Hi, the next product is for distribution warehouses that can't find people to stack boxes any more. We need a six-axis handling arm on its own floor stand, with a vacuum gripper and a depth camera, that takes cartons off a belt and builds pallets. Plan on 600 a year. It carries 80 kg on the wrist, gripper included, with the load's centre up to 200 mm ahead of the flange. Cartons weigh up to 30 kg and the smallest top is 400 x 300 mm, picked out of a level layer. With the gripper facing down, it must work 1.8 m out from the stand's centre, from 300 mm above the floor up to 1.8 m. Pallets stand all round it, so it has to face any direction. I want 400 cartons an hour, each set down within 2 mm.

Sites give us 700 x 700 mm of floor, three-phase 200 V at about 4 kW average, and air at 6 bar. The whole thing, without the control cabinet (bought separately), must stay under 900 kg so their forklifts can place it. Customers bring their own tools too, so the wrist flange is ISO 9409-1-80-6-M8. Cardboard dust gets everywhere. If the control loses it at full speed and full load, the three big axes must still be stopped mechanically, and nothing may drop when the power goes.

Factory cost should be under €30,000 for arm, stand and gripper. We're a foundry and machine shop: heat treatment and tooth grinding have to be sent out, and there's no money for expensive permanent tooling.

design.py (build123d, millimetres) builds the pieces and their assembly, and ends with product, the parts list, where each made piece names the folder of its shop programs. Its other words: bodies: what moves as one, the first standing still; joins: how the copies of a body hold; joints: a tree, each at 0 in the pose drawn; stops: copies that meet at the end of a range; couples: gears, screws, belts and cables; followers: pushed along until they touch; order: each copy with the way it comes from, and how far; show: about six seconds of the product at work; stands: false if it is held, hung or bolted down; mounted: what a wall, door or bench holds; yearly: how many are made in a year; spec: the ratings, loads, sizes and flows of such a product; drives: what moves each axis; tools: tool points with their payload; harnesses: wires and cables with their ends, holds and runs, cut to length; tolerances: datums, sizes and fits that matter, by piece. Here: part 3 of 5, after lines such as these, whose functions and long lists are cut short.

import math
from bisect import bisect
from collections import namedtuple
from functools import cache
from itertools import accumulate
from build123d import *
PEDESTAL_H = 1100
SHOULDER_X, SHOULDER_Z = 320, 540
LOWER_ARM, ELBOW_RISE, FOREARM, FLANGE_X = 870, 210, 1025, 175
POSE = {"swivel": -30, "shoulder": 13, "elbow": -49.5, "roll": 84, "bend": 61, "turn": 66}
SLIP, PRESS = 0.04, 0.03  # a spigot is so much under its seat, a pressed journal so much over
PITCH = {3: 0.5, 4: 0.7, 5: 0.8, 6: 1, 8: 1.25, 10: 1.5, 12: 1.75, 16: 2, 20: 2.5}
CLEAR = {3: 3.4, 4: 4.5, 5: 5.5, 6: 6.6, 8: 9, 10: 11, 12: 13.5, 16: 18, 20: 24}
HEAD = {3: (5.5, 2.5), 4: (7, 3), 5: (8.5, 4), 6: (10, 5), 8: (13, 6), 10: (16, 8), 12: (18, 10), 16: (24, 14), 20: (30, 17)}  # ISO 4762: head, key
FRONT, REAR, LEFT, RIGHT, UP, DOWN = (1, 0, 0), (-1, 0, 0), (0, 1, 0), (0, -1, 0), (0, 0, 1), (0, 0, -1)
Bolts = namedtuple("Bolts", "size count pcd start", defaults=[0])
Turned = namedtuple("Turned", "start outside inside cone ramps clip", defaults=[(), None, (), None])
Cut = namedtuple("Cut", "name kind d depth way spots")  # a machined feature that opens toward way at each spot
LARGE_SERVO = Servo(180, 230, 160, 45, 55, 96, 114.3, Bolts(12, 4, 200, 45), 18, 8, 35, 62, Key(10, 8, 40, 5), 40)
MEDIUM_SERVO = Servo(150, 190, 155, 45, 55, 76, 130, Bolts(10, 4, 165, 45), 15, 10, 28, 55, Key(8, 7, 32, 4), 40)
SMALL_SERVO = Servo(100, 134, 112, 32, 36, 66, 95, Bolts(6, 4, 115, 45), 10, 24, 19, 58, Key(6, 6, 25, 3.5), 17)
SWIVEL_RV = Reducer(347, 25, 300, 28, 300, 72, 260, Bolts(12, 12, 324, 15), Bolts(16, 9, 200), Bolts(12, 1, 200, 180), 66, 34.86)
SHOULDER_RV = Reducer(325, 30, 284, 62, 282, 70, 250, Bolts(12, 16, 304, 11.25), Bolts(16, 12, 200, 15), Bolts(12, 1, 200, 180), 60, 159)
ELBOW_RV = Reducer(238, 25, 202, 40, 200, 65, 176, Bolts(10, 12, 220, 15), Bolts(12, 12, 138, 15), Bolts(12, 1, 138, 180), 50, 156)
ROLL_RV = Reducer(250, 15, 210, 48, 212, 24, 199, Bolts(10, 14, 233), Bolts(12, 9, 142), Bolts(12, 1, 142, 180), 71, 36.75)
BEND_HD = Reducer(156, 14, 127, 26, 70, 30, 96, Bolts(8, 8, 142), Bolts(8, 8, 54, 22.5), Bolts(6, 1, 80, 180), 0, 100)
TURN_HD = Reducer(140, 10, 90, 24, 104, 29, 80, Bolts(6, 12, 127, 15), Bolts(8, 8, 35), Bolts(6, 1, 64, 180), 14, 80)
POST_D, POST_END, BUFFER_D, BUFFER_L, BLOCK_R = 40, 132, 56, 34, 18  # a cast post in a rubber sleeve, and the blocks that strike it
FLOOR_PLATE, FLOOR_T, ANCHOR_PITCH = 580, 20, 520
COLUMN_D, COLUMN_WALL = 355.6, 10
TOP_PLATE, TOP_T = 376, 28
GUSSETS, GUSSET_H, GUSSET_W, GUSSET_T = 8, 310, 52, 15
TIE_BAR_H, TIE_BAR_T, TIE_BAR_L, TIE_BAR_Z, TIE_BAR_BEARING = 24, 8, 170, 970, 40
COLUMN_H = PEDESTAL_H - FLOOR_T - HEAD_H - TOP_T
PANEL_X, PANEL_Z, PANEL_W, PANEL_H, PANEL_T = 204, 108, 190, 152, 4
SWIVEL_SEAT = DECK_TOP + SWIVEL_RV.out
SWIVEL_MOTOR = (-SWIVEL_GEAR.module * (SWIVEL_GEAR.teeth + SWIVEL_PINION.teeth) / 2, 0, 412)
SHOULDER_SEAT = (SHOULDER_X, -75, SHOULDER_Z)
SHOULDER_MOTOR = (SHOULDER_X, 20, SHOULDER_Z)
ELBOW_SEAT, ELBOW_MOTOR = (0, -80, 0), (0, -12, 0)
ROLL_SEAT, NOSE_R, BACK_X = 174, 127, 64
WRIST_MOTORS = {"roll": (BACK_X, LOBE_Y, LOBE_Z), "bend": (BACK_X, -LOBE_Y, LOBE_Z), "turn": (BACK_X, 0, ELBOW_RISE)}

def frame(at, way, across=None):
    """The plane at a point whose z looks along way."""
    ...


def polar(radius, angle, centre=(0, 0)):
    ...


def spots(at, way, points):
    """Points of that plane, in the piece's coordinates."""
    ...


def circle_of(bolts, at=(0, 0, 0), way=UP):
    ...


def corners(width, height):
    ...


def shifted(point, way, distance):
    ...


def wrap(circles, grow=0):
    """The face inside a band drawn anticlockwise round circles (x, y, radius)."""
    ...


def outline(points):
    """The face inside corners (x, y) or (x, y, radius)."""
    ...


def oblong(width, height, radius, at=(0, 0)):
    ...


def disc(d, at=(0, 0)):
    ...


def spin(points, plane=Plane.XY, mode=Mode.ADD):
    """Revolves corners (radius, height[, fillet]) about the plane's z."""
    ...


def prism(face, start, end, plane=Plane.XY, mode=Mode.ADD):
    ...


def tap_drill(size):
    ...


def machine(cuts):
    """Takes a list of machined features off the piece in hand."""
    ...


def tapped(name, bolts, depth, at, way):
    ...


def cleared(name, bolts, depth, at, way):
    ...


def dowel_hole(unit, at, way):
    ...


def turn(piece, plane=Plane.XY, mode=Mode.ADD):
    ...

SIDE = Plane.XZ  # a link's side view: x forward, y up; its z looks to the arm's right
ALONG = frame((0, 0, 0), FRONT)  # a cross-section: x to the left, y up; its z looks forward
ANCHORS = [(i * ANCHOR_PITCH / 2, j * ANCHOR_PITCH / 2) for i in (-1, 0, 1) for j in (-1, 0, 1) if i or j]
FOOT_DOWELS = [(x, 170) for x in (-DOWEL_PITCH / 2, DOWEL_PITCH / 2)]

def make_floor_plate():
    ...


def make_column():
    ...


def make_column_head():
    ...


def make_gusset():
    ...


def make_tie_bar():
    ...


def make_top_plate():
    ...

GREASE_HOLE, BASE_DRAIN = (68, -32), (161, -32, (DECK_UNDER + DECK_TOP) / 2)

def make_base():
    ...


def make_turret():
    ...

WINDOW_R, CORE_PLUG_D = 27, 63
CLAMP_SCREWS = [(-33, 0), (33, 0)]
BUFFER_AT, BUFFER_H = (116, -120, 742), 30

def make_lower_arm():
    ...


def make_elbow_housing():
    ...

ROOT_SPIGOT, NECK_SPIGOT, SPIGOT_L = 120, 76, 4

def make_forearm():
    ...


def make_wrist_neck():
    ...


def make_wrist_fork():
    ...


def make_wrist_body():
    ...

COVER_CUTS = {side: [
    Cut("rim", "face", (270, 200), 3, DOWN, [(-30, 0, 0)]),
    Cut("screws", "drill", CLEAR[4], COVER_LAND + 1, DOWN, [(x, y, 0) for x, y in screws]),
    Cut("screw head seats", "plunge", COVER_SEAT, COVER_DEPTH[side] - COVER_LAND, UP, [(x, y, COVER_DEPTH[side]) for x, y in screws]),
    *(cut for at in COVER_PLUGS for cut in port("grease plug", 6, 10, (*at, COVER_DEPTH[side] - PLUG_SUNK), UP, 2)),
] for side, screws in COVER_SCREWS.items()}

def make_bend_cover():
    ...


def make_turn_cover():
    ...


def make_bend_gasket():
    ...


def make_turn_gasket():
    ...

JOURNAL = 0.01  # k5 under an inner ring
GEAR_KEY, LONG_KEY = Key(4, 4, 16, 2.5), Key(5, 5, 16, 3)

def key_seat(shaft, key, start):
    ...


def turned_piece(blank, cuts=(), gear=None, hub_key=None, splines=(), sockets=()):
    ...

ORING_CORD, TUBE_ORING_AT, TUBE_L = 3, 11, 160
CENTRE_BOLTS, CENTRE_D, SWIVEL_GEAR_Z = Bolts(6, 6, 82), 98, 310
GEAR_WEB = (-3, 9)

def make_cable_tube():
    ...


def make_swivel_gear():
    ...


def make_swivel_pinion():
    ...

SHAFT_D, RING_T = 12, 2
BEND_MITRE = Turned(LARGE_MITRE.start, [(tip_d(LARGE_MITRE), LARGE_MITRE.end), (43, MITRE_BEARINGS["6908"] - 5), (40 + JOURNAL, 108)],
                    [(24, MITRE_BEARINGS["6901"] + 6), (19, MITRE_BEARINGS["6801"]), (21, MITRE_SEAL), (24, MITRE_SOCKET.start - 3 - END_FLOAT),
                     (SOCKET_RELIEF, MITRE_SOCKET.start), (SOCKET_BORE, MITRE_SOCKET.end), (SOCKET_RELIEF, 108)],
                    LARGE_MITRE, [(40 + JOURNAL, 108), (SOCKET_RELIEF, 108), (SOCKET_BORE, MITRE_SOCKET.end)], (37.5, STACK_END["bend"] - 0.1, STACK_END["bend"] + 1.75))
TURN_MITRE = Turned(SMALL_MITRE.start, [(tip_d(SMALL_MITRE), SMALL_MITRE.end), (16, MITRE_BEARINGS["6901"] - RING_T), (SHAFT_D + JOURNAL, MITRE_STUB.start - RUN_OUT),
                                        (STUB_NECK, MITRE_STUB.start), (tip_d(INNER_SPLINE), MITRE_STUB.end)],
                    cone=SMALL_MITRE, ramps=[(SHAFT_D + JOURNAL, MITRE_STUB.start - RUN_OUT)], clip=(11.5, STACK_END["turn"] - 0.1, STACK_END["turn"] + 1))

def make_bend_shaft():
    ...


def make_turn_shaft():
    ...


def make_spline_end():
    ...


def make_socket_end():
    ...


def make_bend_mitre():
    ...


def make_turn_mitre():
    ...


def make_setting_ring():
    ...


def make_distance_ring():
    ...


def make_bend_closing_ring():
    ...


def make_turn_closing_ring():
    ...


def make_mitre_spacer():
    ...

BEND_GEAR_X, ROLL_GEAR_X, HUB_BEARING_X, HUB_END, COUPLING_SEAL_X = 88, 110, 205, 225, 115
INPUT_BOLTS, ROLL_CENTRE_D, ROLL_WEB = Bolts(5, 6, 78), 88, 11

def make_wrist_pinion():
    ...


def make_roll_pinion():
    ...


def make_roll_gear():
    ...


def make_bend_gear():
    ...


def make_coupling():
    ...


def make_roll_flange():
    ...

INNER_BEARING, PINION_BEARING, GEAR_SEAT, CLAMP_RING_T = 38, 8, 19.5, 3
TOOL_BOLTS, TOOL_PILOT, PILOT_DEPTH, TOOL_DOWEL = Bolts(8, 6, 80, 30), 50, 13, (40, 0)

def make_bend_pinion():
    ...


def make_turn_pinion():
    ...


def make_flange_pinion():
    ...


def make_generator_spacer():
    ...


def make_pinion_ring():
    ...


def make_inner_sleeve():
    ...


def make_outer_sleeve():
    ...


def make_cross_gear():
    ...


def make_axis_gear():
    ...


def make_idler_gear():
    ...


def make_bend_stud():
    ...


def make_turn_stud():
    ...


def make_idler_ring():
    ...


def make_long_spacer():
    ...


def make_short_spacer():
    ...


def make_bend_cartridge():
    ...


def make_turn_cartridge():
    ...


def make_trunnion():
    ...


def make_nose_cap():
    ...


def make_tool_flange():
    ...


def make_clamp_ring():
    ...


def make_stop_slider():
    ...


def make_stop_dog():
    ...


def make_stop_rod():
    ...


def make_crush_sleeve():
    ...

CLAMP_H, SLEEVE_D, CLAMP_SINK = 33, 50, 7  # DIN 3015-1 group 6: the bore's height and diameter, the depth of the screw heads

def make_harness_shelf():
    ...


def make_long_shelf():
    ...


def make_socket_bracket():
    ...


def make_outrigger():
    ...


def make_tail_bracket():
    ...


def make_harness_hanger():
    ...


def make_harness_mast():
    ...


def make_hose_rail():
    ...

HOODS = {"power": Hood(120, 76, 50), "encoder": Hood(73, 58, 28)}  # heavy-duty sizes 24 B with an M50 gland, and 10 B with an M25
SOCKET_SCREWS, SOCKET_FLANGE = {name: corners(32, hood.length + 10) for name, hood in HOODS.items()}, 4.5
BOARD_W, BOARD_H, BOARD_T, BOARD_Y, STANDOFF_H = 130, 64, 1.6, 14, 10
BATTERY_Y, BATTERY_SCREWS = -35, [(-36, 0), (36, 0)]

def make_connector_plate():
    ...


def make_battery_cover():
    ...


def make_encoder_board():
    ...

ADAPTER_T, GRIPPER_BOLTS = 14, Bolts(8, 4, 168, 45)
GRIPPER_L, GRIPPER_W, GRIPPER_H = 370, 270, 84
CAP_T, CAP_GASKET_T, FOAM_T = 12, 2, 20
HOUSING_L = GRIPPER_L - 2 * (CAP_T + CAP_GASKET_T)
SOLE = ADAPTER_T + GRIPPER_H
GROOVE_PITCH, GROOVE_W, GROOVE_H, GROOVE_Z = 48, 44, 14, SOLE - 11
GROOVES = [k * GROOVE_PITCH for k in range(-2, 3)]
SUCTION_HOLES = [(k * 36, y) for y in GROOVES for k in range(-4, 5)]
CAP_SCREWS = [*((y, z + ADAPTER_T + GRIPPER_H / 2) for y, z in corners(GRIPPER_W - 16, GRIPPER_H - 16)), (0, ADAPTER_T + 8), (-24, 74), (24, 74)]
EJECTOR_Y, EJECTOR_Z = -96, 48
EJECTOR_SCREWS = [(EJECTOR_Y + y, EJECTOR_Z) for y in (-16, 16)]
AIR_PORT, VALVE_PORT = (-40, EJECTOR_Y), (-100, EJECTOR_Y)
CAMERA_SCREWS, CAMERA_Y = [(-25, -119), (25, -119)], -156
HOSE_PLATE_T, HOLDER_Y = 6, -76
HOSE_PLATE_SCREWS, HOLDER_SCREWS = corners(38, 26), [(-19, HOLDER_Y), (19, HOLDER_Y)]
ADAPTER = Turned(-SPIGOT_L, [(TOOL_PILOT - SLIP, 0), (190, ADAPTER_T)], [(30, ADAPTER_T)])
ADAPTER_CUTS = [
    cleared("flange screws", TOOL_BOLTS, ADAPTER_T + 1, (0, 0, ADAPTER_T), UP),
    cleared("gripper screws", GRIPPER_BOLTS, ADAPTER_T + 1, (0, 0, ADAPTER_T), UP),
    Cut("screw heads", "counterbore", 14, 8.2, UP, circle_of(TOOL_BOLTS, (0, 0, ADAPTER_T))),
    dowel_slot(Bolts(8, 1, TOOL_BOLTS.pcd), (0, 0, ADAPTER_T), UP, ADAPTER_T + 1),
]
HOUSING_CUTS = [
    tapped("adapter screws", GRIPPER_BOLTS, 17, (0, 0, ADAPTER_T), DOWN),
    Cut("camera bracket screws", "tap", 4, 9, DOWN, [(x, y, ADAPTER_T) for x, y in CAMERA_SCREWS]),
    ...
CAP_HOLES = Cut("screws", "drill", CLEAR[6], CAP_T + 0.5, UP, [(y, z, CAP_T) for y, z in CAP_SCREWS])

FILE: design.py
# The ejector draws through two ways under the feed cap's face, so that the gasket is clamped all along the wall between bay and grooves.
# They are drilled from the sole's edge, where plugs in thread sealant close them under the foam
WAY_PLUG, WAY_PITCH, WELL_D, WELL_DEPTH = 8, 12, 18, 10.5
VACUUM_WAYS = [(EJECTOR_Y + k * WAY_PITCH / 2, SOLE, CAP_T / 2) for k in (1, -1)]
FEED_CAP_CUTS = [
    CAP_HOLES,
    Cut("ejector screws", "drill", CLEAR[5], CAP_T + 0.5, UP, [(y, z, CAP_T) for y, z in EJECTOR_SCREWS]),
    Cut("cross channel", "slot", (4 * GROOVE_PITCH + 24, 12), 7, UP, [(0, GROOVE_Z, CAP_T)]),
    Cut("well in the channel", "slot", (WAY_PITCH + 12, 12), WELL_DEPTH, UP, [(EJECTOR_Y, GROOVE_Z, CAP_T)]),
    Cut("well at the ejector", "pocket", WELL_D, WELL_DEPTH, UP, [(EJECTOR_Y, EJECTOR_Z, CAP_T)]),
    Cut("ways to the ejector", "drill", tap_drill(WAY_PLUG), SOLE - EJECTOR_Z, LEFT, VACUUM_WAYS),
    Cut("way plugs", "tap", WAY_PLUG, WAY_PLUG + 1, LEFT, VACUUM_WAYS),
]
VENT_CAP_CUTS = [CAP_HOLES, Cut("exhaust", "drill", CLEAR[6], CAP_T + 0.5, UP, [(12 * k, EJECTOR_Z, CAP_T) for k in range(-3, 4)])]


def gripper_section():
    return oblong(GRIPPER_W, GRIPPER_H, 6, (0, ADAPTER_T + GRIPPER_H / 2))


def housing_section():
    roof, floor, side, rail = ADAPTER_T + 6, GROOVE_Z - GROOVE_H / 2 - 4, GRIPPER_W / 2 - 4, polar(GRIPPER_BOLTS.pcd / 2, 45)[1]
    half = [(7, roof + 8), (10, roof), (rail - 12, roof), (rail - 9, roof + 8), (rail + 9, roof + 8), (rail + 12, roof), (side - 10, roof), (side - 10, roof + 9), (side, roof + 9),
            (side, floor), (34, floor), (31, floor - 8), (17, floor - 8), (14, floor)]
    bay = outline([(y, z, 1.5) for y, z in half] + [(-y, z, 1.5) for y, z in half[::-1]])
    return gripper_section() - bay - [oblong(GROOVE_W, GROOVE_H, 2, (y, GROOVE_Z)) for y in GROOVES]


def make_gripper_adapter():
    return turned_piece(ADAPTER, ADAPTER_CUTS)


def make_gripper_housing():
    with BuildPart() as housing:
        prism(housing_section(), -HOUSING_L / 2, HOUSING_L / 2, ALONG)
        machine(HOUSING_CUTS)
    return housing.part


def end_cap(cuts):
    with BuildPart() as cap:
        prism(gripper_section(), 0, CAP_T)
        machine(cuts)
    return cap.part


def make_feed_cap():
    return end_cap(FEED_CAP_CUTS)


def make_vent_cap():
    return end_cap(VENT_CAP_CUTS)


def make_cap_gasket():
    with BuildPart() as gasket:
        prism(gripper_section(), 0, CAP_GASKET_T)
        with BuildSketch():
            with Locations(CAP_SCREWS + EJECTOR_SCREWS):
                Circle(CLEAR[6] / 2)
            with Locations([(y, GROOVE_Z) for y in GROOVES] + [(EJECTOR_Y, EJECTOR_Z)]):
                Circle(6)
            with Locations((0, EJECTOR_Z)):
                SlotOverall(100, 20)
        extrude(amount=CAP_GASKET_T, mode=Mode.SUBTRACT)
    return gasket.part


def make_hose_plate():
    with BuildPart() as plate:  # carries the hose's holder beside the rotary feed-through
        prism(oblong(56, 116, 6, (0, -34)), 0, HOSE_PLATE_T)
        with Locations([(x, y, HOSE_PLATE_T) for x, y in HOSE_PLATE_SCREWS + HOLDER_SCREWS]):
            Hole(CLEAR[6] / 2)
    return plate.part


def make_camera_bracket():
    with BuildPart() as bracket:
        with BuildSketch():
            with Locations((0, (CAMERA_Y + CAMERA_SCREWS[0][1]) / 2)):
                RectangleRounded(70, 55, 5)
            with Locations(CAMERA_SCREWS + [(x, CAMERA_Y) for x, _ in CAMERA_SCREWS]):
                Circle(CLEAR[4] / 2, mode=Mode.SUBTRACT)
        extrude(amount=PANEL_T)
    return bracket.part


def make_foam_pad():
    with BuildPart() as pad:
        with BuildSketch():
            RectangleRounded(GRIPPER_L - 6, GRIPPER_W - 12, 8)
            with Locations(SUCTION_HOLES):
                SlotOverall(40, 27, rotation=90, mode=Mode.SUBTRACT)
        extrude(amount=FOAM_T)
    return pad.part

# ================================================================ bought units, their insides

# ---------------------------------------------------------------- servo motors
SOCKET_H = 14


def servo_sockets(m):
    """The mouths of the power socket and the encoder socket."""
    return (m.frame / 2 + SOCKET_H, 0, m.plug / 2 + 4 - m.stack), (m.cap_d / 2 + SOCKET_H, 0, -m.stack - m.brake - m.cap / 2)


def servo_flange(m):
    return outline(corners(m.frame, m.frame)) & disc(m.corner)


def servo_section(m):
    """The frame, fluted at its corners for the screws' key."""
    return servo_flange(m) - [disc(HEAD[m.bolts.size][0] + 26, polar(m.bolts.pcd / 2 + 8, a)) for a in range(45, 360, 90)]


def servo_socket(mouth, d, depth):
    spin([(0, -SOCKET_H - 3), (d / 2, -SOCKET_H - 3), (d / 2, 0), (d / 2 - 1.5, 0), (d / 2 - 1.5, -depth), (d / 2 - 3, -depth), (d / 2 - 3, -1), (0, -1)], frame(mouth, FRONT))


def servo_stator(m):
    with BuildPart() as stator:
        prism(servo_section(m), -m.stack, -m.flange)
        prism(servo_flange(m), -m.flange, 0)
        turn(Turned(-1, [(m.spigot - SLIP, 4)]))
        machine([cleared("screws", m.bolts, m.flange, (0, 0, 0), UP)])
        prism(disc(0.52 * m.frame), 12 - m.stack, -m.flange - 12, mode=Mode.SUBTRACT)
        prism(disc(m.shaft + 6.06), -m.stack, 4, mode=Mode.SUBTRACT)
        servo_socket(servo_sockets(m)[0], m.plug, 10)
    return stator.part


def servo_rotor(m):
    key_end = m.shaft_end - 7
    with BuildPart() as rotor:
        turn(Turned(-m.stack - m.brake - 12, [(10, -m.stack - m.brake + 2), (m.shaft + 6, 14 - m.stack), (0.5 * m.frame, -m.flange - 14), (m.shaft + 6, m.collar), (m.shaft - 0.02, m.shaft_end)]))
        prism(wrap([(0, key_end - m.key.width / 2 - z, m.key.width / 2) for z in (0, m.key.length - m.key.width)]), 0, m.key.height, frame((m.shaft / 2 - m.key.sunk, 0, 0), FRONT))
        machine(rotor_threads(m))
    return rotor.part


def rotor_threads(m):
    return [Cut("end screw", "tap", 8, 20, UP, [(0, 0, m.shaft_end)])]


def servo_brake(m):
    with BuildPart() as brake:
        prism(servo_section(m), -m.stack - m.brake, -m.stack)
        spin([(0, -m.stack - m.brake), (m.frame / 2 - 10, -m.stack - m.brake), (m.corner / 2, -m.stack - 4), (m.corner / 2, 0), (0, 0)], mode=Mode.INTERSECT)
        prism(disc(m.shaft + 6.2), -m.stack - m.brake, -m.stack, mode=Mode.SUBTRACT)
    return brake.part


def servo_encoder(m):
    top = -m.stack - m.brake
    with BuildPart() as encoder:
        spin([(0, top - m.cap), (m.cap_d / 2, top - m.cap, 5), (m.cap_d / 2, top), (5.1, top), (5.1, top - 14), (0, top - 14)])
        servo_socket(servo_sockets(m)[1], 12, 9)
    return encoder.part


# ---------------------------------------------------------------- cycloidal reducers
ORING_AT = 6  # the groove lies so far under the flange
INPUT_SCREW = {LARGE_SERVO: 110, MEDIUM_SERVO: 80}


def case_holes(unit):
    return [cleared("case screws", unit.case_bolts, unit.flange, (0, 0, unit.flange), UP)]


def output_threads(unit, way=UP):
    face = shifted((0, 0, 0), way, unit.out)
    return [tapped("output screws", unit.out_bolts, 2 * unit.out_bolts.size + 2, face, way), dowel_hole(unit, face, way)]


def cycloidal_case(unit):
    groove = [(unit.spigot - SLIP, -ORING_AT - 2), (unit.spigot - 1.6 * ORING_CORD, 2 - ORING_AT)]
    return turned_piece(Turned(-unit.depth, [*groove, (unit.spigot - SLIP, 0), (unit.od, unit.flange), (unit.nose, unit.out - 7)], [(unit.out_d + 0.06, unit.out - 7)]), case_holes(unit))


def cycloidal_carrier(unit, gears_at, way):
    """Both carrier flanges with discs and cranks between them; the three crank gears lie in a recess round the input."""
    hollow = {SWIVEL_RV: CENTRE_D, ROLL_RV: ROLL_CENTRE_D}
    recess, centre = (unit.out_d / 2 - 14, hollow[unit] / 2) if unit in hollow else (unit.out_bolts.pcd / 2 - unit.out_bolts.size, unit.bore / 4)
    with BuildPart() as carrier:
        turn(Turned(1 - unit.depth, [(unit.out_d - SLIP, unit.out)], [(unit.bore, unit.out)], ramps=[(unit.bore, unit.out)]))
        machine([Cut("gear room", "pocket", 2 * recess, 16, way, [(0, 0, gears_at)]), *output_threads(unit)])
        if unit is SWIVEL_RV:
            prism(disc(12, (GREASE_HOLE[0], -GREASE_HOLE[1])), gears_at, unit.out, mode=Mode.SUBTRACT)
        for at in circle_of(Bolts(0, 3, recess + centre - 0.5), (0, 0, gears_at), way):
            turn(Turned(-17, [(20, -14), (recess - centre - 1.5, -4), (16, -2)]), frame(at, way))
    return carrier.part


def input_screw_seat(motor):
    return motor.shaft_end - 16 + INPUT_SCREW[motor]


def cycloidal_input(unit, motor, seat_z):
    """The input gear that comes with the reducer, keyed for the motor; z counts from the motor's flange."""
    end = seat_z + unit.out - 3
    bore = [(motor.shaft, motor.shaft_end + 2), (CLEAR[8], input_screw_seat(motor)), (14, end)]
    return turned_piece(Turned(motor.collar, [(unit.bore - 6, motor.shaft_end + 12), (unit.bore / 2, end)], bore),
                        hub_key=(motor.shaft, motor.key, motor.collar, motor.shaft_end))


CENTRE_TOP = SWIVEL_SEAT - SWIVEL_GEAR_Z - GEAR_WEB[0]
CENTRE_SHAFT = Turned(CENTRE_TOP, [(CENTRE_D - SLIP, -12), (SWIVEL_RV.bore - 0.06, 20)], [(61, 20)])
CENTRE_THREADS = [tapped("gear screws", CENTRE_BOLTS, 12, (0, 0, CENTRE_TOP), DOWN)]
ROLL_INPUT = Turned(ROLL_GEAR_X + ROLL_WEB - ROLL_SEAT, [(ROLL_CENTRE_D - SLIP, 16 - ROLL_RV.depth), (ROLL_RV.bore - 0.06, -4)], [(51, -4)])
ROLL_INPUT_THREADS = [tapped("gear screws", INPUT_BOLTS, 13, (0, 0, ROLL_INPUT.start), DOWN)]

# ---------------------------------------------------------------- strain-wave units: housing with circular spline, output with flexspline, wave generator
BEND_PARTS = (Turned(-26, [(127 - SLIP, 0), (156, 14), (BEND_HD.nose - SLIP, 22)], [(96.02, -12), (102.4, 10), (20.06, 22)]),
              Turned(-30, [(96 - SLIP, -11.9), (102, 9)], [(0, -5), (100, 9)]),
              Turned(-4, [(20, -3), (99.6, 8), (20, 22), (16, 23), (SHAFT_D + JOURNAL, 23 + GEAR_SEAT)]))
BEND_OUTPUT_THREADS = output_threads(BEND_HD, DOWN)
BEND_INPUT_CUTS = [key_seat(SHAFT_D + JOURNAL, GEAR_KEY, 23 + RING_T + 0.5), Cut("end screw", "tap", 5, 13, UP, [(0, 0, 23 + GEAR_SEAT)])]
TURN_PARTS = (Turned(-24, [(90 - SLIP, 0), (140, 10), (104 - SLIP, 25.5)], [(82.4, 11.1), (80.02, 25.5)]),
              Turned(-22, [(82, 11), (80 - SLIP, 29)], [(80, 4), (0, 29)]),
              Turned(-26, [(26, -20), (79.6, -8), (26, -2)], [(TURN_HD.bore, -2)]))

# ---------------------------------------------------------------- bearings, seals and fasteners
BEARINGS = {"6801": (12, 21, 5), "6901": (12, 24, 6), "6001": (12, 28, 8), "6902": (15, 28, 7), "7004": (20, 42, 12), "6808": (40, 52, 7), "6908": (40, 62, 12),
            "6809": (45, 58, 7), "6810": (50, 65, 7), "6910": (50, 72, 12), "6820": (100, 125, 13)}


def hexagon(flats):
    return outline([polar(flats / math.sqrt(3), a) for a in range(0, 360, 60)])


def ring(bore, outside, width):
    with BuildPart() as part:
        prism(disc(outside) - disc(bore), 0, width)
    return part.part


def raceway(number, gap=0):
    """Where the inner ring meets the outer ring, which is drawn with the row of balls."""
    bore, outside, width = BEARINGS[number]
    land, groove = (bore / 2 + k * (outside - bore) + gap for k in (0.16, 0.14))
    return [(land, 0), (land, 0.3 * width + gap), (groove, 0.33 * width + gap), (groove, 0.67 * width - gap), (land, 0.7 * width - gap), (land, width)]


def inner_ring(number):
    bore, _, width = BEARINGS[number]
    with BuildPart() as part:
        spin([(bore / 2, 0, 0.5), *raceway(number), (bore / 2, width, 0.5)])
    return part.part


def outer_ring(number):
    _, outside, width = BEARINGS[number]
    with BuildPart() as part:
        spin([(outside / 2, 0, 0.5), *raceway(number, 0.02), (outside / 2, width, 0.5)])
    return part.part


SEAL_GRIP = 0.2  # DIN 3760: the rubber jacket is so much over its bore


def lip_seal(shaft, outside, width):
    section = [(0.93, 0), (1, 0.1), (1, 0.9), (0.93, 1), (0.72, 1), (0.72, 0.28), (0.3, 0.28), (0.3, 0.95), (0.2, 0.95), (0, 0.72), (0.17, 0.28), (0.18, 0)]
    with BuildPart() as seal:
        spin([(shaft / 2 + r * (outside + SEAL_GRIP - shaft) / 2, z * width) for r, z in section])
    return seal.part


def o_ring(outside):
    with BuildPart() as seal:
        Torus((outside - ORING_CORD) / 2, ORING_CORD / 2)
    return seal.part


def circlip(groove, thickness):
    with BuildPart() as clip:
        with BuildSketch():
            Circle(groove / 2)
            with Locations((0, -0.5)):
                Circle(groove / 2 - 3.8, mode=Mode.SUBTRACT)
            with Locations([polar(groove / 2 - 3.6, a) for a in (-107, -73)]):
                Circle(2.7)
                Circle(1.25, mode=Mode.SUBTRACT)
            Rectangle(7, groove, align=(Align.CENTER, Align.MAX), mode=Mode.SUBTRACT)
        extrude(amount=thickness)
    return clip.part


def shaft_circlip(groove, thickness, width, lug, hole):
    eyes = [(k * lug, -math.sqrt((groove / 2 + lug / 2 - 0.1) ** 2 - lug ** 2)) for k in (1, -1)]
    with BuildPart() as clip:
        with BuildSketch():
            with Locations((0, 0.2 * width)):
                Circle(groove / 2 + 0.8 * width)
            with Locations(eyes):
                Circle(lug / 2)
                Circle(hole / 2, mode=Mode.SUBTRACT)
            Circle(groove / 2, mode=Mode.SUBTRACT)
            Rectangle(1.1 * lug, groove, align=(Align.CENTER, Align.MAX), mode=Mode.SUBTRACT)
        extrude(amount=thickness)
    return clip.part


def parallel_key(key):
    with BuildPart() as part:
        with BuildSketch():
            SlotOverall(key.length, key.width)
        extrude(amount=key.height)
        chamfer(part.edges().filter_by(Axis.Z, reverse=True), 0.2)
    return part.part


@cache
def cap_screw(size, length):
    head, key = HEAD[size]
    with BuildPart() as screw:
        spin([(0, -length), (size / 2 - 0.5, -length), (size / 2, 0.5 - length), (size / 2, 0), (head / 2, 0), (head / 2, 0.9 * size), (head / 2 - 0.1 * size, size), (0, size)])
        prism(hexagon(key), 0.45 * size, size, mode=Mode.SUBTRACT)
    return screw.part


def button_screw(size, length, head, key):
    with BuildPart() as screw:
        spin([(0, -length), (size / 2, -length), (size / 2, 0), (head / 2, 0), (head / 2, 0.08 * size), (0.42 * head, 0.3 * size), (0.25 * head, 0.55 * size), (0, 0.55 * size)])
        prism(hexagon(key), 0.1 * size, size, mode=Mode.SUBTRACT)
    return screw.part


def dowel(d, length):
    return turned_piece(Turned(0, [(d, length)]))


def anchor_stud(d, length):
    return turned_piece(Turned(-length, [(d, 0)]))


def make_grease_nipple():
    with BuildPart() as nipple:  # DIN 71412 A
        prism(Rot(0, 0, 30) * hexagon(7) - disc(2.5), 0, 3)
        spin([(1.25, -5.5), (2.4, -5.5), (3, -4.9), (3, 3), (2.45, 4.4), (2.45, 5.8), (3.25, 6.8), (3.25, 7.9), (1.6, 10.5), (1, 10.5), (1, 10), (0, 10), (0, 3), (1.25, 3)])
        with Locations((0, 0, 9.6)):
            Sphere(0.9)
    return nipple.part


def make_standoff():
    with BuildPart() as standoff:
        prism(disc(6.49), 0, STANDOFF_H)
        chamfer(standoff.edges().filter_by(GeomType.CIRCLE), 0.44)
        prism(Rot(0, 0, 30) * hexagon(5.5) - disc(3), 0, STANDOFF_H, mode=Mode.INTERSECT)
    return standoff.part


def vent_plug(d):
    with BuildPart() as plug:
        turn(Turned(-d, [(d, 0), (d + 5, 3)]))
        prism(hexagon(d / 2), 0, 3, mode=Mode.SUBTRACT)
    return plug.part


CORE_PLUG_GRIP = 0.08  # as sold, the cup's thin rim is 0.25 over its bore; it is drawn partly sprung in


def make_core_plug():
    rim = (CORE_PLUG_D + CORE_PLUG_GRIP) / 2
    with BuildPart() as plug:
        spin([(0, 0), (rim, 0, 2), (rim, -8), (rim - 1.5, -8), (rim - 1.5, -1.5, 0.5), (0, -1.5)])
    return plug.part


def make_edge_guard():
    with BuildPart() as guard:  # its skirt is stretched over the tube
        spin([(26.5, 0), (26.5, 5, 3), (33, 5, 3), (33, -10), (29.7, -10), (29.7, 0)])
    return guard.part


def set_screw(size, length):
    with BuildPart() as screw:
        turn(Turned(-length, [(size, 0)]))
        prism(hexagon(size / 2), -size / 3, 0, mode=Mode.SUBTRACT)
    return screw.part


def make_stop_buffer():
    with BuildPart() as buffer:
        spin([(0, -18), (4, -18), (4, 0), (15, 0), (15, BUFFER_H, 4), (0, BUFFER_H)])
    return buffer.part


def make_clamp_half():
    with BuildPart() as half:  # the bore lies along y in the plane z = 0
        with BuildSketch():
            RectangleRounded(86, 30, 8)
        extrude(amount=CLAMP_H)
        prism(disc(SLEEVE_D), -20, 20, SIDE, Mode.SUBTRACT)
        with Locations([(x, 0, CLAMP_H) for x, _ in CLAMP_SCREWS]):
            CounterBoreHole(CLEAR[6] / 2, 5.5, CLAMP_SINK)
    return half.part


HOLDER_THREADS = [Cut("screws", "tap", 6, 12, DOWN, [(x, 0, 0) for x, _ in HOLDER_SCREWS])]


def make_hose_holder():
    with BuildPart() as holder:  # drawn with its hinged lid shut
        prism(outline([(-30, 0, 2), (30, 0, 2), (30, CLAMP_H + 30, 29), (-30, CLAMP_H + 30, 29)]) - disc(SLEEVE_D, (0, CLAMP_H)), -15, 15, SIDE)
        machine(HOLDER_THREADS)
    return holder.part


# ---------------------------------------------------------------- electrics and air
HOOD_LATCH = [(21, 6), (22.6, 6), (22.6, 37), (21.9, 37), (21.05, 34), (21.05, 33.05), (21.6, 33.05), (21.6, 10), (21, 10)]


def main_socket(name):
    length = HOODS[name].length
    with BuildPart() as socket:
        prism(oblong(43, length + 20, 4) - [disc(CLEAR[4], at) for at in SOCKET_SCREWS[name]], 0, SOCKET_FLANGE)
        prism(oblong(43, length, 5), SOCKET_FLANGE, 27)
        prism(oblong(34, length - 9, 2), -12, 0)
        prism(oblong(34.4, length - 8.6, 2), 14, 27, mode=Mode.SUBTRACT)
        for k in (1, -1):  # spring latches, which catch over the hood's rim
            prism(outline([(k * x, z) for x, z in HOOD_LATCH]), -12, 12, SIDE)
    return socket.part


def gland_mouth(hood):
    return 0, -hood.length / 2 - 24, hood.height - hood.gland / 2 - 10


def main_plug(hood):
    half = hood.length / 2
    with BuildPart() as plug:  # a hood whose gland looks down
        prism(outline([(-half, 0), (half, 0), (half, hood.height - 14, 8), (8, hood.height, 12), (-half, hood.height, 6)]), -21, 21, ALONG)
        prism(oblong(43, hood.length + 1, 2), 0, 6)
        prism(oblong(34.4, hood.length - 8.6, 2), -12, 0)
        turn(Turned(-40, [(hood.gland + 6, -16), (hood.gland, 0)]), frame(gland_mouth(hood), RIGHT))
    return plug.part


def bulkhead(d, bore):
    """A round feed-through, with its collar on z = 0."""
    with BuildPart() as body:
        prism(disc(d), -16, 0)
        prism(hexagon(d + 3), 0, 4)
        prism(disc(d - 3), 4, 14)
        if bore:
            prism(disc(bore), -16, 14, mode=Mode.SUBTRACT)
        else:  # a contact carrier at each end
            for start in (-16, 5):
                prism(disc(11) - disc(8), start, start + 9, mode=Mode.SUBTRACT)
    return body.part


def hexagon_ring(flats, bore, height):
    with BuildPart() as nut:
        prism(hexagon(flats) - disc(bore), 0, height)
    return nut.part


def make_battery():
    with BuildPart() as pack:
        prism(oblong(82, 20, 3) - [disc(3, at) for at in BATTERY_SCREWS], 0, 7)
        prism(oblong(60, 20, 3), 7, 20)
    return pack.part


EJECTOR_X = -HOUSING_L / 2
EJECTOR_TOP, AIR_ELBOW_H = ADAPTER_T + 8, 34
EJECTOR_CUTS = [Cut("screws", "tap", 5, 14, REAR, [(EJECTOR_X, y, z) for y, z in EJECTOR_SCREWS]), Cut("air inlet", "tap", 12, 11, DOWN, [(*AIR_PORT, EJECTOR_TOP)])]


def make_ejector():
    with BuildPart() as ejector:
        prism(oblong(44, 52, 3, (EJECTOR_Y, EJECTOR_Z)), EJECTOR_X, EJECTOR_X + 150, ALONG)
        prism(disc(12, (EJECTOR_Y, EJECTOR_Z)), EJECTOR_X, EJECTOR_X + 150, ALONG, Mode.SUBTRACT)  # from the vacuum port to the silencer
        prism(disc(6, AIR_PORT), EJECTOR_TOP, EJECTOR_Z, mode=Mode.SUBTRACT)
        prism(disc(12, VALVE_PORT) - disc(8, VALVE_PORT), EJECTOR_TOP, EJECTOR_TOP + 10, mode=Mode.SUBTRACT)
        machine(EJECTOR_CUTS)
    return ejector.part


def air_elbow(height, thread):
    with BuildPart() as elbow:  # the hose leaves toward +x
        turn(Turned(-8, [(thread, 0), (17, height + 9)]))
        prism(disc(16), 0, 26, frame((0, 0, height), FRONT))
        prism(disc(7), -8, height + 4, mode=Mode.SUBTRACT)
        prism(disc(6.5), 0, 26, frame((0, 0, height), FRONT), Mode.SUBTRACT)
    return elbow.part


# The rotary feed-through between tool flange and gripper lets axis 6 make its two turns without winding the hose up
UNION_L, UNION_RING_END, UNION_FLAT = 84, 58, (70, 0, 27)
UNION_ANGLE, UNION_PIN_ANGLE = -60, 195  # the pin stands on one of the nose cap's screws
UNION_ROTOR = Turned(-SPIGOT_L, [(TOOL_PILOT - SLIP, 0), (100, 14), (108, 46), (100, UNION_RING_END + 2), (130, UNION_L)], [(30, UNION_L - 6), (TOOL_PILOT, UNION_L)])  # ISO 9409-1-80-6-M8
UNION_RING = Turned(2, [(150, UNION_RING_END)], [(100.06, 13.95), (108.06, 46.05), (100.06, UNION_RING_END)])
UNION_PORTS = {side: {line: Rot(0, 0, angle) * frame((r, 0, z), FRONT).location for line, angle in zip(("air", "valve", "camera"), angles)}
               for side, r, z, angles in (("ring", 74, 26, (-125, -165, -200)), ("rotor", 64, 72, (0, 150, 110)))}


def union_cuts(side):
    mouth = Plane(UNION_PORTS[side]["air"])
    plate = [Cut("hose plate screws", "tap", 6, 12, FRONT, spots(UNION_FLAT, FRONT, [at[::-1] for at in HOSE_PLATE_SCREWS]))]
    flanges = [cleared("screws", TOOL_BOLTS, UNION_L, (0, 0, UNION_L), UP), *(Cut("dowel", "ream", 8, 9, way, [(*TOOL_DOWEL, z)]) for z, way in ((0, DOWN), (UNION_L, UP)))]
    return [Cut("air port", "tap", 12, 11, tuple(mouth.z_dir), [tuple(mouth.origin)]), *(plate if side == "ring" else flanges)]


def union_part(side):
    with BuildPart() as part:
        turn(UNION_RING if side == "ring" else UNION_ROTOR)
        for line, port in UNION_PORTS[side].items():
            prism(disc(19), 0, 2, Plane(port), Mode.SUBTRACT)
            if line != "air":
                prism(disc(12) - disc(8), -10, 0, Plane(port), Mode.SUBTRACT)
        if side == "ring":  # a flat for the hose plate, and a hole for the pin that keeps the ring from turning
            prism(outline(corners(80, 140)), UNION_FLAT[0], 80, ALONG, Mode.SUBTRACT)
            prism(disc(10.4, polar(TURN_HD.case_bolts.pcd / 2, UNION_PIN_ANGLE)), 0, 16, mode=Mode.SUBTRACT)
        machine(union_cuts(side))
    return part.part


CAMERA_L = 180
CAMERA_CUTS = [Cut("screws", "tap", 4, 10, DOWN, [(x, 0, 0) for x, _ in CAMERA_SCREWS])]


def make_depth_camera():
    with BuildPart() as camera:
        prism(oblong(CAMERA_L, 36, 8), 0, 38)
        for x in (-50, 10, 35):  # projector, colour and infrared lenses
            prism(disc(14, (x, 0)), 36, 38, mode=Mode.SUBTRACT)
        prism(disc(12), 0, 10, frame((CAMERA_L / 2, 0, 19), FRONT))
        machine(CAMERA_CUTS)
    return camera.part


# ================================================================ parts list

BLUE, BLACK, CHARCOAL, BRIGHT, ZINC = "#1241a6 paint", "#17161a paint", "#22221e paint", "bright steel", "zinc steel"
S235, S355, A356, AL_BAR, GEAR_STEEL, C45 = "mild steel S235", "structural steel S355", "aluminium A356", "aluminium 6061-T6", "case-hardening steel 16MnCr5", "steel C45"
TOUGH_STEEL = "alloy steel 42CrMo4"
# The foundry delivers the A356 castings heat-treated to T6.
PIECES, SHAPES = {}, {}


def made(name, material, finish, maker):
    PIECES[name] = {"folder": name.lower().replace(" ", "_"), "material": material, "finish": finish}
    SHAPES[name] = maker


def bought(name, article, maker, *sizes, **facts):
    PIECES[name] = {"bought": article, **facts}
    SHAPES[name] = lambda: maker(*sizes)


def female(cuts):
    return [{"male": False, "d": c.d, "pitch": PITCH[c.d], "from": at, "to": shifted(at, c.way, -c.depth)} for c in cuts if c.kind == "tap" for at in c.spots]


def thread(d, start, end, male=True, pitch=None):
    return [{"male": male, "d": d, "pitch": pitch or PITCH[d], "from": (0, 0, start), "to": (0, 0, end)}]


def steel(grams, finish=BRIGHT, **facts):
    return {"material": "alloy steel", "finish": finish, "grams": grams, **facts}


def plastic(grams, **facts):
    return {"material": "PA6", "finish": "black plastic", "grams": grams, **facts}


def rubber(grams, **facts):
    return {"material": "rubber NBR", "finish": "black rubber", "grams": grams, **facts}


made("Floor plate", S235, "#4d4a48 paint", make_floor_plate)
made("Column", S235, BLACK, make_column)
made("Column head", S235, BLACK, make_column_head)
made("Gusset", S235, BLACK, make_gusset)
made("Tie bar", S235, BLACK, make_tie_bar)
made("Top plate", S235, BLACK, make_top_plate)
made("Base", "cast iron", BLUE, make_base)
made("Turret", "ductile iron", BLUE, make_turret)
made("Lower arm", A356, BLUE, make_lower_arm)
made("Elbow housing", A356, BLUE, make_elbow_housing)
made("Forearm", A356, BLUE, make_forearm)
made("Wrist neck", A356, BLUE, make_wrist_neck)
made("Wrist fork", A356, BLUE, make_wrist_fork)
made("Wrist body", A356, BLUE, make_wrist_body)
made("Bend cover", A356, BLUE, make_bend_cover)
made("Turn cover", A356, BLUE, make_turn_cover)
made("Bend gasket", "rubber NBR", "black rubber", make_bend_gasket)
made("Turn gasket", "rubber NBR", "black rubber", make_turn_gasket)
made("Cable tube", AL_BAR, "dark grey anodised aluminium", make_cable_tube)
made("Swivel gear", GEAR_STEEL, BRIGHT, make_swivel_gear)
made("Swivel pinion", GEAR_STEEL, BRIGHT, make_swivel_pinion)
made("Wrist pinion", GEAR_STEEL, BRIGHT, make_wrist_pinion)
made("Roll pinion", GEAR_STEEL, BRIGHT, make_roll_pinion)
made("Coupling", GEAR_STEEL, BRIGHT, make_coupling)
made("Roll gear", GEAR_STEEL, BRIGHT, make_roll_gear)
made("Bend gear", GEAR_STEEL, BRIGHT, make_bend_gear)
made("Roll flange", C45, BLUE, make_roll_flange)
made("Bend shaft", S355, BRIGHT, make_bend_shaft)
made("Turn shaft", S355, BRIGHT, make_turn_shaft)
made("Spline end", GEAR_STEEL, BRIGHT, make_spline_end)
made("Socket end", GEAR_STEEL, BRIGHT, make_socket_end)
made("Bend mitre", GEAR_STEEL, BRIGHT, make_bend_mitre)
made("Turn mitre", GEAR_STEEL, BRIGHT, make_turn_mitre)
made("Bend pinion", GEAR_STEEL, BRIGHT, make_bend_pinion)
made("Turn pinion", GEAR_STEEL, BRIGHT, make_turn_pinion)
made("Flange pinion", GEAR_STEEL, BRIGHT, make_flange_pinion)
made("Cross gear", GEAR_STEEL, BRIGHT, make_cross_gear)
made("Idler gear", GEAR_STEEL, BRIGHT, make_idler_gear)
made("Axis gear", GEAR_STEEL, BRIGHT, make_axis_gear)
made("Bend stud", C45, BRIGHT, make_bend_stud)
made("Turn stud", C45, BRIGHT, make_turn_stud)
made("Idler ring", C45, BRIGHT, make_idler_ring)
made("Setting ring", C45, BRIGHT, make_setting_ring)
made("Distance ring", C45, BRIGHT, make_distance_ring)
made("Bend closing ring", C45, BRIGHT, make_bend_closing_ring)
made("Turn closing ring", C45, BRIGHT, make_turn_closing_ring)
made("Pinion ring", C45, BRIGHT, make_pinion_ring)
made("Inner sleeve", C45, BRIGHT, make_inner_sleeve)
made("Outer sleeve", C45, BRIGHT, make_outer_sleeve)
made("Mitre spacer", C45, BRIGHT, make_mitre_spacer)
made("Generator spacer", C45, BRIGHT, make_generator_spacer)
made("Long spacer", C45, BRIGHT, make_long_spacer)
made("Short spacer", C45, BRIGHT, make_short_spacer)
made("Bend cartridge", C45, "blackened steel", make_bend_cartridge)
made("Turn cartridge", C45, "blackened steel", make_turn_cartridge)
made("Trunnion", C45, "blackened steel", make_trunnion)
made("Nose cap", AL_BAR, BLUE, make_nose_cap)
made("Tool flange", C45, "blackened steel", make_tool_flange)
made("Clamp ring", S355, BRIGHT, make_clamp_ring)
made("Stop slider", TOUGH_STEEL, "blackened steel", make_stop_slider)
made("Stop dog", TOUGH_STEEL, "blackened steel", make_stop_dog)
made("Stop rod", TOUGH_STEEL, "blackened steel", make_stop_rod)
made("Crush sleeve", S355, "blackened steel", make_crush_sleeve)
made("Harness shelf", S235, ZINC, make_harness_shelf)
made("Long shelf", S235, ZINC, make_long_shelf)
made("Socket bracket", S235, ZINC, make_socket_bracket)
made("Outrigger", S355, ZINC, make_outrigger)
made("Tail bracket", S235, ZINC, make_tail_bracket)
made("Harness hanger", S235, ZINC, make_harness_hanger)
made("Harness mast", S235, ZINC, make_harness_mast)
made("Hose rail", S355, ZINC, make_hose_rail)
made("Connector plate", S235, BLACK, make_connector_plate)
made("Battery cover", S235, BLACK, make_battery_cover)
made("Encoder board", "FR4", "green plastic", make_encoder_board)
made("Gripper adapter", AL_BAR, CHARCOAL, make_gripper_adapter)
made("Gripper housing", "aluminium 6063-T6", CHARCOAL, make_gripper_housing)
made("Feed cap", AL_BAR, CHARCOAL, make_feed_cap)
made("Vent cap", AL_BAR, CHARCOAL, make_vent_cap)
made("Cap gasket", "rubber NBR", "black rubber", make_cap_gasket)
made("Foam pad", "foam", "#2b2b28 plastic", make_foam_pad)
made("Hose plate", S235, BLACK, make_hose_plate)
made("Camera bracket", "aluminium 5052-H32", BLACK, make_camera_bracket)

for size, motor, rating, grams in (("Large", LARGE_SERVO, "5.5 kW, 35 N m at 42 A, 4000 rpm", (18500, 7500, 4000, 500)), ("Medium", MEDIUM_SERVO, "3 kW, 15 N m at 20 A, 4500 rpm", (11500, 4800, 2500, 400)),
                                   ("Slow", MEDIUM_SERVO, "2 kW, 15 N m at 13.3 A, 3000 rpm", (11500, 4800, 2500, 400)),  # axis 1: its stop can't take the faster winding
                                   ("Small", SMALL_SERVO, "1.5 kW, 4.9 N m at 8 A, 5000 rpm", (3500, 1500, 900, 250))):
    article = f"AC servo motor 200 V, {rating}, frame {motor.frame}, with 24 V spring brake and absolute encoder"
    bought(f"{size} motor stator", article, servo_stator, motor, **steel(grams[0], BLACK))
    bought(f"{size} motor rotor", article, servo_rotor, motor, **steel(grams[1], threads=female(rotor_threads(motor))))
    bought(f"{size} motor brake", article, servo_brake, motor, **steel(grams[2], BLACK))
    bought(f"{size} motor encoder", article, servo_encoder, motor, **plastic(grams[3]))

CYCLOIDAL = {"Swivel": "cycloidal reducer RV-200C, hollow, 34.86 to 1, 1960 N m, main bearings for a moment of 8820 N m (17640 in a stop)",
             "Shoulder": "cycloidal reducer RV-500N, 159 to 1, 4900 N m", "Elbow": "cycloidal reducer RV-160N, 156 to 1, 1600 N m",
             "Roll": "cycloidal reducer RV-100C, hollow, 36.75 to 1, 980 N m, main bearings for a moment of 2450 N m (4900 in a stop)"}
for axis, unit, gears, grams in (("Swivel", SWIVEL_RV, (1 - SWIVEL_RV.depth, DOWN), (19000, 35500)), ("Shoulder", SHOULDER_RV, (SHOULDER_RV.out, UP), (17200, 40000)),
                                 ("Elbow", ELBOW_RV, (ELBOW_RV.out, UP), (7100, 15000)), ("Roll", ROLL_RV, (1 - ROLL_RV.depth, DOWN), (4700, 13500))):
    bought(f"{axis} reducer case", CYCLOIDAL[axis], cycloidal_case, unit, **steel(grams[0], BLUE))
    bought(f"{axis} reducer carrier", CYCLOIDAL[axis], cycloidal_carrier, unit, *gears, **steel(grams[1], threads=female(output_threads(unit))))
    bought(f"{axis} O ring", f"ORING {unit.spigot - 2 * ORING_CORD}x{ORING_CORD}", o_ring, unit.spigot)
bought("Tube O ring", f"ORING {SWIVEL_RV.bore - 2 * ORING_CORD}x{ORING_CORD}", o_ring, SWIVEL_RV.bore)
bought("Swivel reducer input", CYCLOIDAL["Swivel"], turned_piece, CENTRE_SHAFT, CENTRE_THREADS, **steel(950, threads=female(CENTRE_THREADS)))
bought("Shoulder reducer input", CYCLOIDAL["Shoulder"], cycloidal_input, SHOULDER_RV, LARGE_SERVO, SHOULDER_MOTOR[1] - SHOULDER_SEAT[1], **steel(1200))
bought("Elbow reducer input", CYCLOIDAL["Elbow"], cycloidal_input, ELBOW_RV, MEDIUM_SERVO, ELBOW_MOTOR[1] - ELBOW_SEAT[1], **steel(680))
bought("Roll reducer input", CYCLOIDAL["Roll"], turned_piece, ROLL_INPUT, ROLL_INPUT_THREADS, **steel(1050, threads=female(ROLL_INPUT_THREADS)))

article = "strain wave reducer, high-torque unit 40 with input shaft and crossed roller bearing, 100 to 1, rated 435 N m at a mean 1000 rpm (345 at 2000), peak 738"
bought("Bend reducer case", article, turned_piece, BEND_PARTS[0], case_holes(BEND_HD), **steel(2700, BLUE))
bought("Bend reducer flexspline", article, turned_piece, BEND_PARTS[1], BEND_OUTPUT_THREADS, **steel(1450, threads=female(BEND_OUTPUT_THREADS)))
bought("Bend reducer input", article, turned_piece, BEND_PARTS[2], BEND_INPUT_CUTS, **steel(750, threads=female(BEND_INPUT_CUTS)))
article = "strain wave reducer, high-torque unit 32 with crossed roller bearing, 80 to 1, 217 N m"
bought("Turn reducer case", article, turned_piece, TURN_PARTS[0], case_holes(TURN_HD), **steel(1600, BLUE))
bought("Turn reducer flexspline", article, turned_piece, TURN_PARTS[1], output_threads(TURN_HD), **steel(1000, threads=female(output_threads(TURN_HD))))
bought("Turn reducer input", article, turned_piece, TURN_PARTS[2], (), None, (TURN_HD.bore, LONG_KEY, -26, -2), **steel(450))

for number, (bore, outside, width) in BEARINGS.items():
    stocked, kind = bore < 20, "angular contact ball bearing, matched for light preload," if number.startswith("7") else "sealed ball bearing"
    article = f"BEARING {number}" if stocked else f"{kind} {number}, {bore} x {outside} x {width}"
    bought(f"Bearing {number} inner", article, inner_ring, number, **({} if stocked else steel(round(bore * (outside - bore) * width / 260))))
    bought(f"Bearing {number} outer", article, outer_ring, number, **({} if stocked else steel(round(bore * (outside - bore) * width / 165))))
CLIP = {"material": "spring steel", "finish": "blackened steel", "flexible": True}
bought("Circlip 62", "bore circlip DIN 472 62 x 2, groove 65 x 2.15", circlip, 65, 2, grams=11.2, **CLIP)
bought("Circlip 42", "bore circlip DIN 472 42 x 1.75, groove 44.5 x 1.85", circlip, 44.5, 1.75, grams=5.4, **CLIP)
bought("Shaft circlip 40", "shaft circlip DIN 471 40 x 1.75, groove 37.5 x 1.85", shaft_circlip, BEND_MITRE.clip[0], 1.75, 4.4, 6, 2.5, grams=6, **CLIP)
bought("Shaft circlip 12", "shaft circlip DIN 471 12 x 1, groove 11.5 x 1.1", shaft_circlip, TURN_MITRE.clip[0], 1, 1.8, 3.3, 1.7, grams=0.5, **CLIP)
for name, sizes, grams in (("Tube", (60, 80, 8), 39), ("Hub", (45, 62, 8), 25), ("Coupling", (30, 40, 7), 9), ("Neck", (40, 52, 7), 14), ("Mitre", (12, 24, 7), 5),
                           ("Trunnion", (56, 72, 8), 28), ("Flange", (100, 110, 6), 22)):
    bought(f"{name} seal", "rotary shaft seal {} x {} x {}, type A, nbr".format(*sizes), lip_seal, *sizes, **rubber(grams))
for key in (GEAR_KEY, LONG_KEY):
    bought(f"Key {key.width}x{key.length}", f"parallel key DIN6885 A {key.width} x {key.height} x {key.length}, steel C45", parallel_key, key, **steel(round(key.width ** 2 * key.length / 140, 1)))
bought("Set screw", "ISO4026 M5x5", set_screw, 5, 5)

bought("Way plug", f"ISO4026 M{WAY_PLUG}x{WAY_PLUG}", set_screw, WAY_PLUG, WAY_PLUG)
for side, length in (("Bend", 30), ("Turn", 40)):
    bought(f"{side} idler screw", f"ISO7380 M6x{length}", button_screw, 6, length, 10.5, 4)
bought("Gear screw", "ISO7380 M5x12", button_screw, 5, 12, 9.5, 3)
bought("Pinion screw", "ISO7380 M8x20", button_screw, 8, 20, 14, 5)
bought("Gear washer", "large washer ISO 7094 M5", ring, 5.5, 18, 2, **steel(3.6, ZINC))
bought("Idler washer", "large washer ISO 7093 M6", ring, 6.4, 18, 1.6, **steel(2.8, ZINC))
bought("Pinion washer", "heavy washer DIN 6340 M8", ring, 8.4, 23, 4, **steel(11, ZINC))
WASHERS = {6: (6.4, 12, 1.6), 8: (8.4, 16, 1.6), 12: (13, 24, 2.5), 16: (17, 30, 3)}
for size, sizes in WASHERS.items():
    bought(f"Washer M{size}", f"ISO7089 M{size}", ring, *sizes)
bought("Earth screw", "ISO4762 M6x12", cap_screw, 6, 12, finish=ZINC)
bought("Neck dowel", "ISO2338 6x16", dowel, 6, 16)
bought("Foot dowel", "ISO2338 12x40", dowel, 12, 40)
bought("Tool dowel", "ISO2338 8x16", dowel, 8, 16)
for d in (6, 12):
    bought(f"Output dowel {d}", f"ISO2338 {d}x{2 * d}", dowel, d, 2 * d)
bought("Anchor stud", "ROD M20x50", anchor_stud, 20, 50, hosted=True)  # without the 170 mm that are bonded into the floor
bought("Anchor washer", "ISO7089 M20", ring, 21, 37, 3)
bought("Anchor nut", "ISO4032 M20", hexagon_ring, 30, 20, 18)
bought("Grease nipple", "grease nipple M6, DIN 71412 A, straight", make_grease_nipple, **steel(3.1, ZINC, threads=thread(6, 0, -5.5)))
for d, grams in ((10, 10), (6, 3.3)):
    bought(f"Vent plug M{d}", f"screw plug M{d} with sealing collar", vent_plug, d, **steel(grams, ZINC, threads=thread(d, 0, -d)))
bought("Core plug", f"cup core plug for a {CORE_PLUG_D} mm bore, steel", make_core_plug, **steel(50, BLUE))
bought("Edge guard", "rubber end grommet for a 60 mm tube", make_edge_guard, **rubber(12))
bought("Stop buffer", "rubber stop buffer 30 x 30 with steel stud M8", make_stop_buffer, **rubber(40, threads=thread(8, 0, -18)))
bought("Buffer sleeve", f"rubber buffer sleeve {BUFFER_D} x {BUFFER_L} for a {POST_D} mm post, 80 Shore A", ring, POST_D - 1.2, BUFFER_D, BUFFER_L, **rubber(50))
bought("Clamp half", "pipe clamp half DIN 3015-1, group 6, bore 50", make_clamp_half, **plastic(35))
bought("Hose holder", "conduit holder with hinged lid, bore 50", make_hose_holder, material="aluminium A380", finish=BLACK, grams=105, threads=female(HOLDER_THREADS))
for name, size, insert, grams in (("power", "24 B", "six modules: 4 contacts of 70 A, 8 of 40 A and 24 of 10 A", (420, 680)), ("encoder", "10 B", "18 contacts of 16 A", (170, 260))):
    bought(f"{name.title()} socket", f"heavy-duty bulkhead socket {size} with {insert}", main_socket, name, material="aluminium A380", finish="#3a3b3d paint", grams=grams[0])
    bought(f"{name.title()} plug", f"heavy-duty hood plug {size}, side entry, with {insert}", main_plug, HOODS[name], material="aluminium A380", finish="#232325 paint", grams=grams[1])
bought("User socket", "M12 bulkhead feed-through, thread M16 x 1.5", bulkhead, 16, 0, material="brass", finish="nickel", grams=22, threads=thread(16, 0, -16, pitch=1.5))
bought("User socket nut", "panel nut M16 x 1.5", hexagon_ring, 19, 16, 3, material="brass", finish="nickel", grams=3, threads=thread(16, 0, 3, False, 1.5))
bought("Air bulkhead", "push-in bulkhead fitting for 10 mm hose, thread M20 x 1.5", bulkhead, 20, 8, material="brass", finish="nickel", grams=50, threads=thread(20, 0, -16, pitch=1.5))
bought("Air bulkhead nut", "panel nut M20 x 1.5", hexagon_ring, 24, 20, 4, material="brass", finish="nickel", grams=6, threads=thread(20, 0, 4, False, 1.5))
bought("Standoff", "hexagon standoff M3 x 10, female-female, 5.5 across flats, brass", make_standoff, material="brass", finish="brass", grams=1.8, threads=thread(3, 0, STANDOFF_H, False))
bought("Battery", "lithium battery pack 3.6 V 2.4 Ah in holder, with leads and fuse", make_battery,
       **plastic(35, threads=female([Cut("screws", "tap", 3, 7, DOWN, [(x, y, 0) for x, y in BATTERY_SCREWS])])))
bought("Ejector", "multi-stage vacuum ejector 600 l/min with normally open 24 V 2 W valve, filter and vacuum switch", make_ejector, material="aluminium 6061", finish="aluminium", grams=620, threads=female(EJECTOR_CUTS))
bought("Air elbow", "push-in elbow for 10 mm hose, long, M12", air_elbow, AIR_ELBOW_H, 12, **plastic(45, threads=thread(12, 0, -8)))
for side, grams in (("ring", 1500), ("rotor", 2000)):
    bought(f"Union {side}", "rotary feed-through for robot flange 80, on ball bearings: one air way, slip rings for four signals and Ethernet", union_part, side,
           material="aluminium 6061", finish="black anodised aluminium", grams=grams, threads=female(union_cuts(side)))
bought("Union pin", "steel spacer sleeve 6.4 x 10 x 40", ring, 6.4, 10, 40, **steel(14.5, "blackened steel"))
bought("Depth camera", "structured-light depth camera, power over Ethernet 48 V 4 W, M12 socket", make_depth_camera, **plastic(220, threads=female(CAMERA_CUTS)))

# ================================================================ where everything goes, in the order of assembly

WORLD = Location()
BASE = Pos(0, 0, PEDESTAL_H) * Rot(0, 0, 180)
TURRET = BASE * Rot(0, 0, POSE["swivel"])
LOWER = TURRET * Pos(SHOULDER_X, 0, SHOULDER_Z) * Rot(0, POSE["shoulder"], 0)
ELBOW = LOWER * Pos(0, 0, LOWER_ARM) * Rot(0, -POSE["elbow"], 0)
FORE = ELBOW * Pos(0, 0, ELBOW_RISE) * Rot(POSE["roll"] - 180, 0, 0)  # at zero, the bend reducer lies on the arm's right
FORK = FORE * Pos(FOREARM, 0, 0)
WRIST = FORK * Rot(0, POSE["bend"], 0)
TOOL = WRIST * Rot(POSE["turn"] - 90, 0, 0) * frame((FLANGE_X, 0, 0), FRONT).location  # at zero, the flange's dowel is on top
GRIPPER, UNION = TOOL * Pos(0, 0, UNION_L), WRIST * frame((FLANGE_X, 0, 0), FRONT).location * Rot(0, 0, UNION_ANGLE)
FLIP = Rot(180, 0, 0)
PLACES, BODIES, JOINS = {}, {"base": []}, []


def on(link, at, way=UP, turned=0, across=None):
    return link * frame(at, way, across).location * Rot(0, 0, turned)


def up(place, z):
    return place * Pos(0, 0, z)


def point(place, at=(0, 0, 0)):
    return [round(v, 4) for v in (place * Pos(*at)).position]


def heading(place, way=UP):
    return [round(v, 7) for v in ((place * Pos(*way)).position - place.position).normalized()]


def fit(name, body, *places):
    """Gives a piece more copies on a body, and returns their names."""
    first = sum(copy.rpartition("-")[0] == name for copy in PLACES) + 1
    copies = {f"{name}-{k}": place for k, place in enumerate(places, first)}
    PLACES.update(copies)
    BODIES.setdefault(body, []).extend(copies)
    return list(copies)


def put(copies, travel, way=UP, **joins):
    """A step: the copies come in from way, in the first one's coordinates. press="Shaft-1" also joins them."""
    JOINS.extend([copy, other, how] for how, other in joins.items() for copy in copies)
    return {"put": copies, "from": heading(PLACES[copies[0]], way), "travel": travel}


def first(copies):
    return {"put": copies}


def group(name, steps, place, travel, way=UP):
    return [{"group": name, "steps": steps}, {"put": [f"@{name}"], "from": heading(place, way), "travel": travel}]


def screws(size, length, body, place, points, z=0):
    """Socket cap screws, class 12.9, set with thread locker, with their heads at height z of a place."""
    name = f"Screw M{size}x{length}"
    bought(name, f"ISO4762 M{size}x{length}", cap_screw, size, length, finish="blackened steel")
    return put(fit(name, body, *(place * Pos(p[0], p[1], z) for p in points)), length + 4)


def bolt_circle(bolts, length, body, place, z=0):
    return screws(bolts.size, length, body, place, circle_of(bolts), z)


def washed_circle(bolts, length, body, place):
    """Screws whose heads would sink into aluminium, each on a hard washer."""
    return [put(fit(f"Washer M{bolts.size}", body, *(place * Pos(*at) for at in circle_of(bolts))), 10), bolt_circle(bolts, length, body, place, WASHERS[bolts.size][2])]


def singly(*steps):
    return [{**step, "put": [copy]} for step in steps for copy in step["put"]]


def servo(size, body, rotor, place, rotor_place=None):
    return [*(copy for part in ("stator", "brake", "encoder") for copy in fit(f"{size} motor {part}", body, place)), *fit(f"{size} motor rotor", rotor, rotor_place or place)]


def bearing(number, housing_body, shaft_body, place, shaft=None):
    """The outer ring slides into its H7 seat; the inner ring is pressed onto the shaft, if one is named."""
    rings = fit(f"Bearing {number} outer", housing_body, place) + fit(f"Bearing {number} inner", shaft_body, place)
    if shaft:
        JOINS.append([rings[1], shaft, "press"])
    return rings


def o_ring_on(name, body, place, spigot):
    return put(fit(f"{name} O ring", body, place), TUBE_L, DOWN, press=spigot)  # it is stretched into its groove


def output_dowel(unit, body, output):
    """Pressed half way into a reducer's output."""
    [at] = circle_of(unit.dowel, (0, 0, unit.out - unit.dowel.size))
    return put(fit(f"Output dowel {unit.dowel.size}", body, on(PLACES[output], at)), 2 * unit.dowel.size, press=output)


def end_screw_steps(body, place):
    return [put(fit("Gear washer", body, place), 25), put(fit("Gear screw", body, up(place, 2)), 25)]


def key_in(seat, body, place):
    return put(fit(f"Key {seat.d[0]}x{seat.d[1]}", body, up(on(place, seat.spots[0], FRONT, 90), -seat.depth)), 6)


def meshed(gear, pinion, direction, gear_turn):
    """How far a pinion that stands in that direction is turned, to mesh with a gear."""
    return direction + 180 + 180 / pinion.teeth + (direction - gear_turn) * gear.teeth / pinion.teeth


TIE_BAR = Rot(0, 0, TIE_BAR_BEARING) * Pos(COLUMN_D / 2, 0, TIE_BAR_Z)


def pedestal_steps():
    anchors = [Pos(x, y, FLOOR_T) for x, y in ANCHORS]
    gussets = [Rot(0, 0, (k + 0.5) * 360 / GUSSETS) * Pos(COLUMN_D / 2, GUSSET_T / 2, FLOOR_T) * Rot(90, 0, 0) for k in range(GUSSETS)]
    JOINS.extend([f"Gusset-{k + 1}", "Floor plate-1", "weld"] for k in range(GUSSETS))  # all welds are MAG fillets, but for the column's butt weld
    JOINS.append(["Column head-1", "Column-1", "weld"])
    return [
        first(fit("Floor plate", "base", WORLD)),
        put(fit("Column", "base", up(WORLD, FLOOR_T)), 50, weld="Floor plate-1"),
        put(fit("Gusset", "base", *gussets), 800, LEFT, weld="Column-1"),
        *group("column head", [
            first(fit("Column head", "base", up(WORLD, FLOOR_T + COLUMN_H))),
            put(fit("Top plate", "base", up(BASE, -TOP_T)), 50, weld="Column head-1"),
            put(fit("Tie bar", "base", TIE_BAR * Pos(0, TIE_BAR_T / 2, 0) * Rot(90, 0, 0)), 30, FRONT, weld="Column head-1")], WORLD, 50),
        put(fit("Anchor stud", "base", *(up(a, 30) for a in anchors)), 60),
        put(fit("Anchor washer", "base", *anchors), 40),
        put(fit("Anchor nut", "base", *(up(a, 3) for a in anchors)), 40),
        put(fit("Foot dowel", "base", *(BASE * Pos(x, y, -17) for x, y in FOOT_DOWELS)), 30, press="Top plate-1"),
    ]


MOTORS = {"swivel": on(TURRET, SWIVEL_MOTOR, DOWN, across=LEFT), "shoulder": on(TURRET, SHOULDER_MOTOR, RIGHT, across=DOWN), "elbow": on(ELBOW, ELBOW_MOTOR, RIGHT, across=UP),
          **{axis: on(ELBOW, at, FRONT, across=UP if axis == "bend" else LEFT) for axis, at in WRIST_MOTORS.items()}}
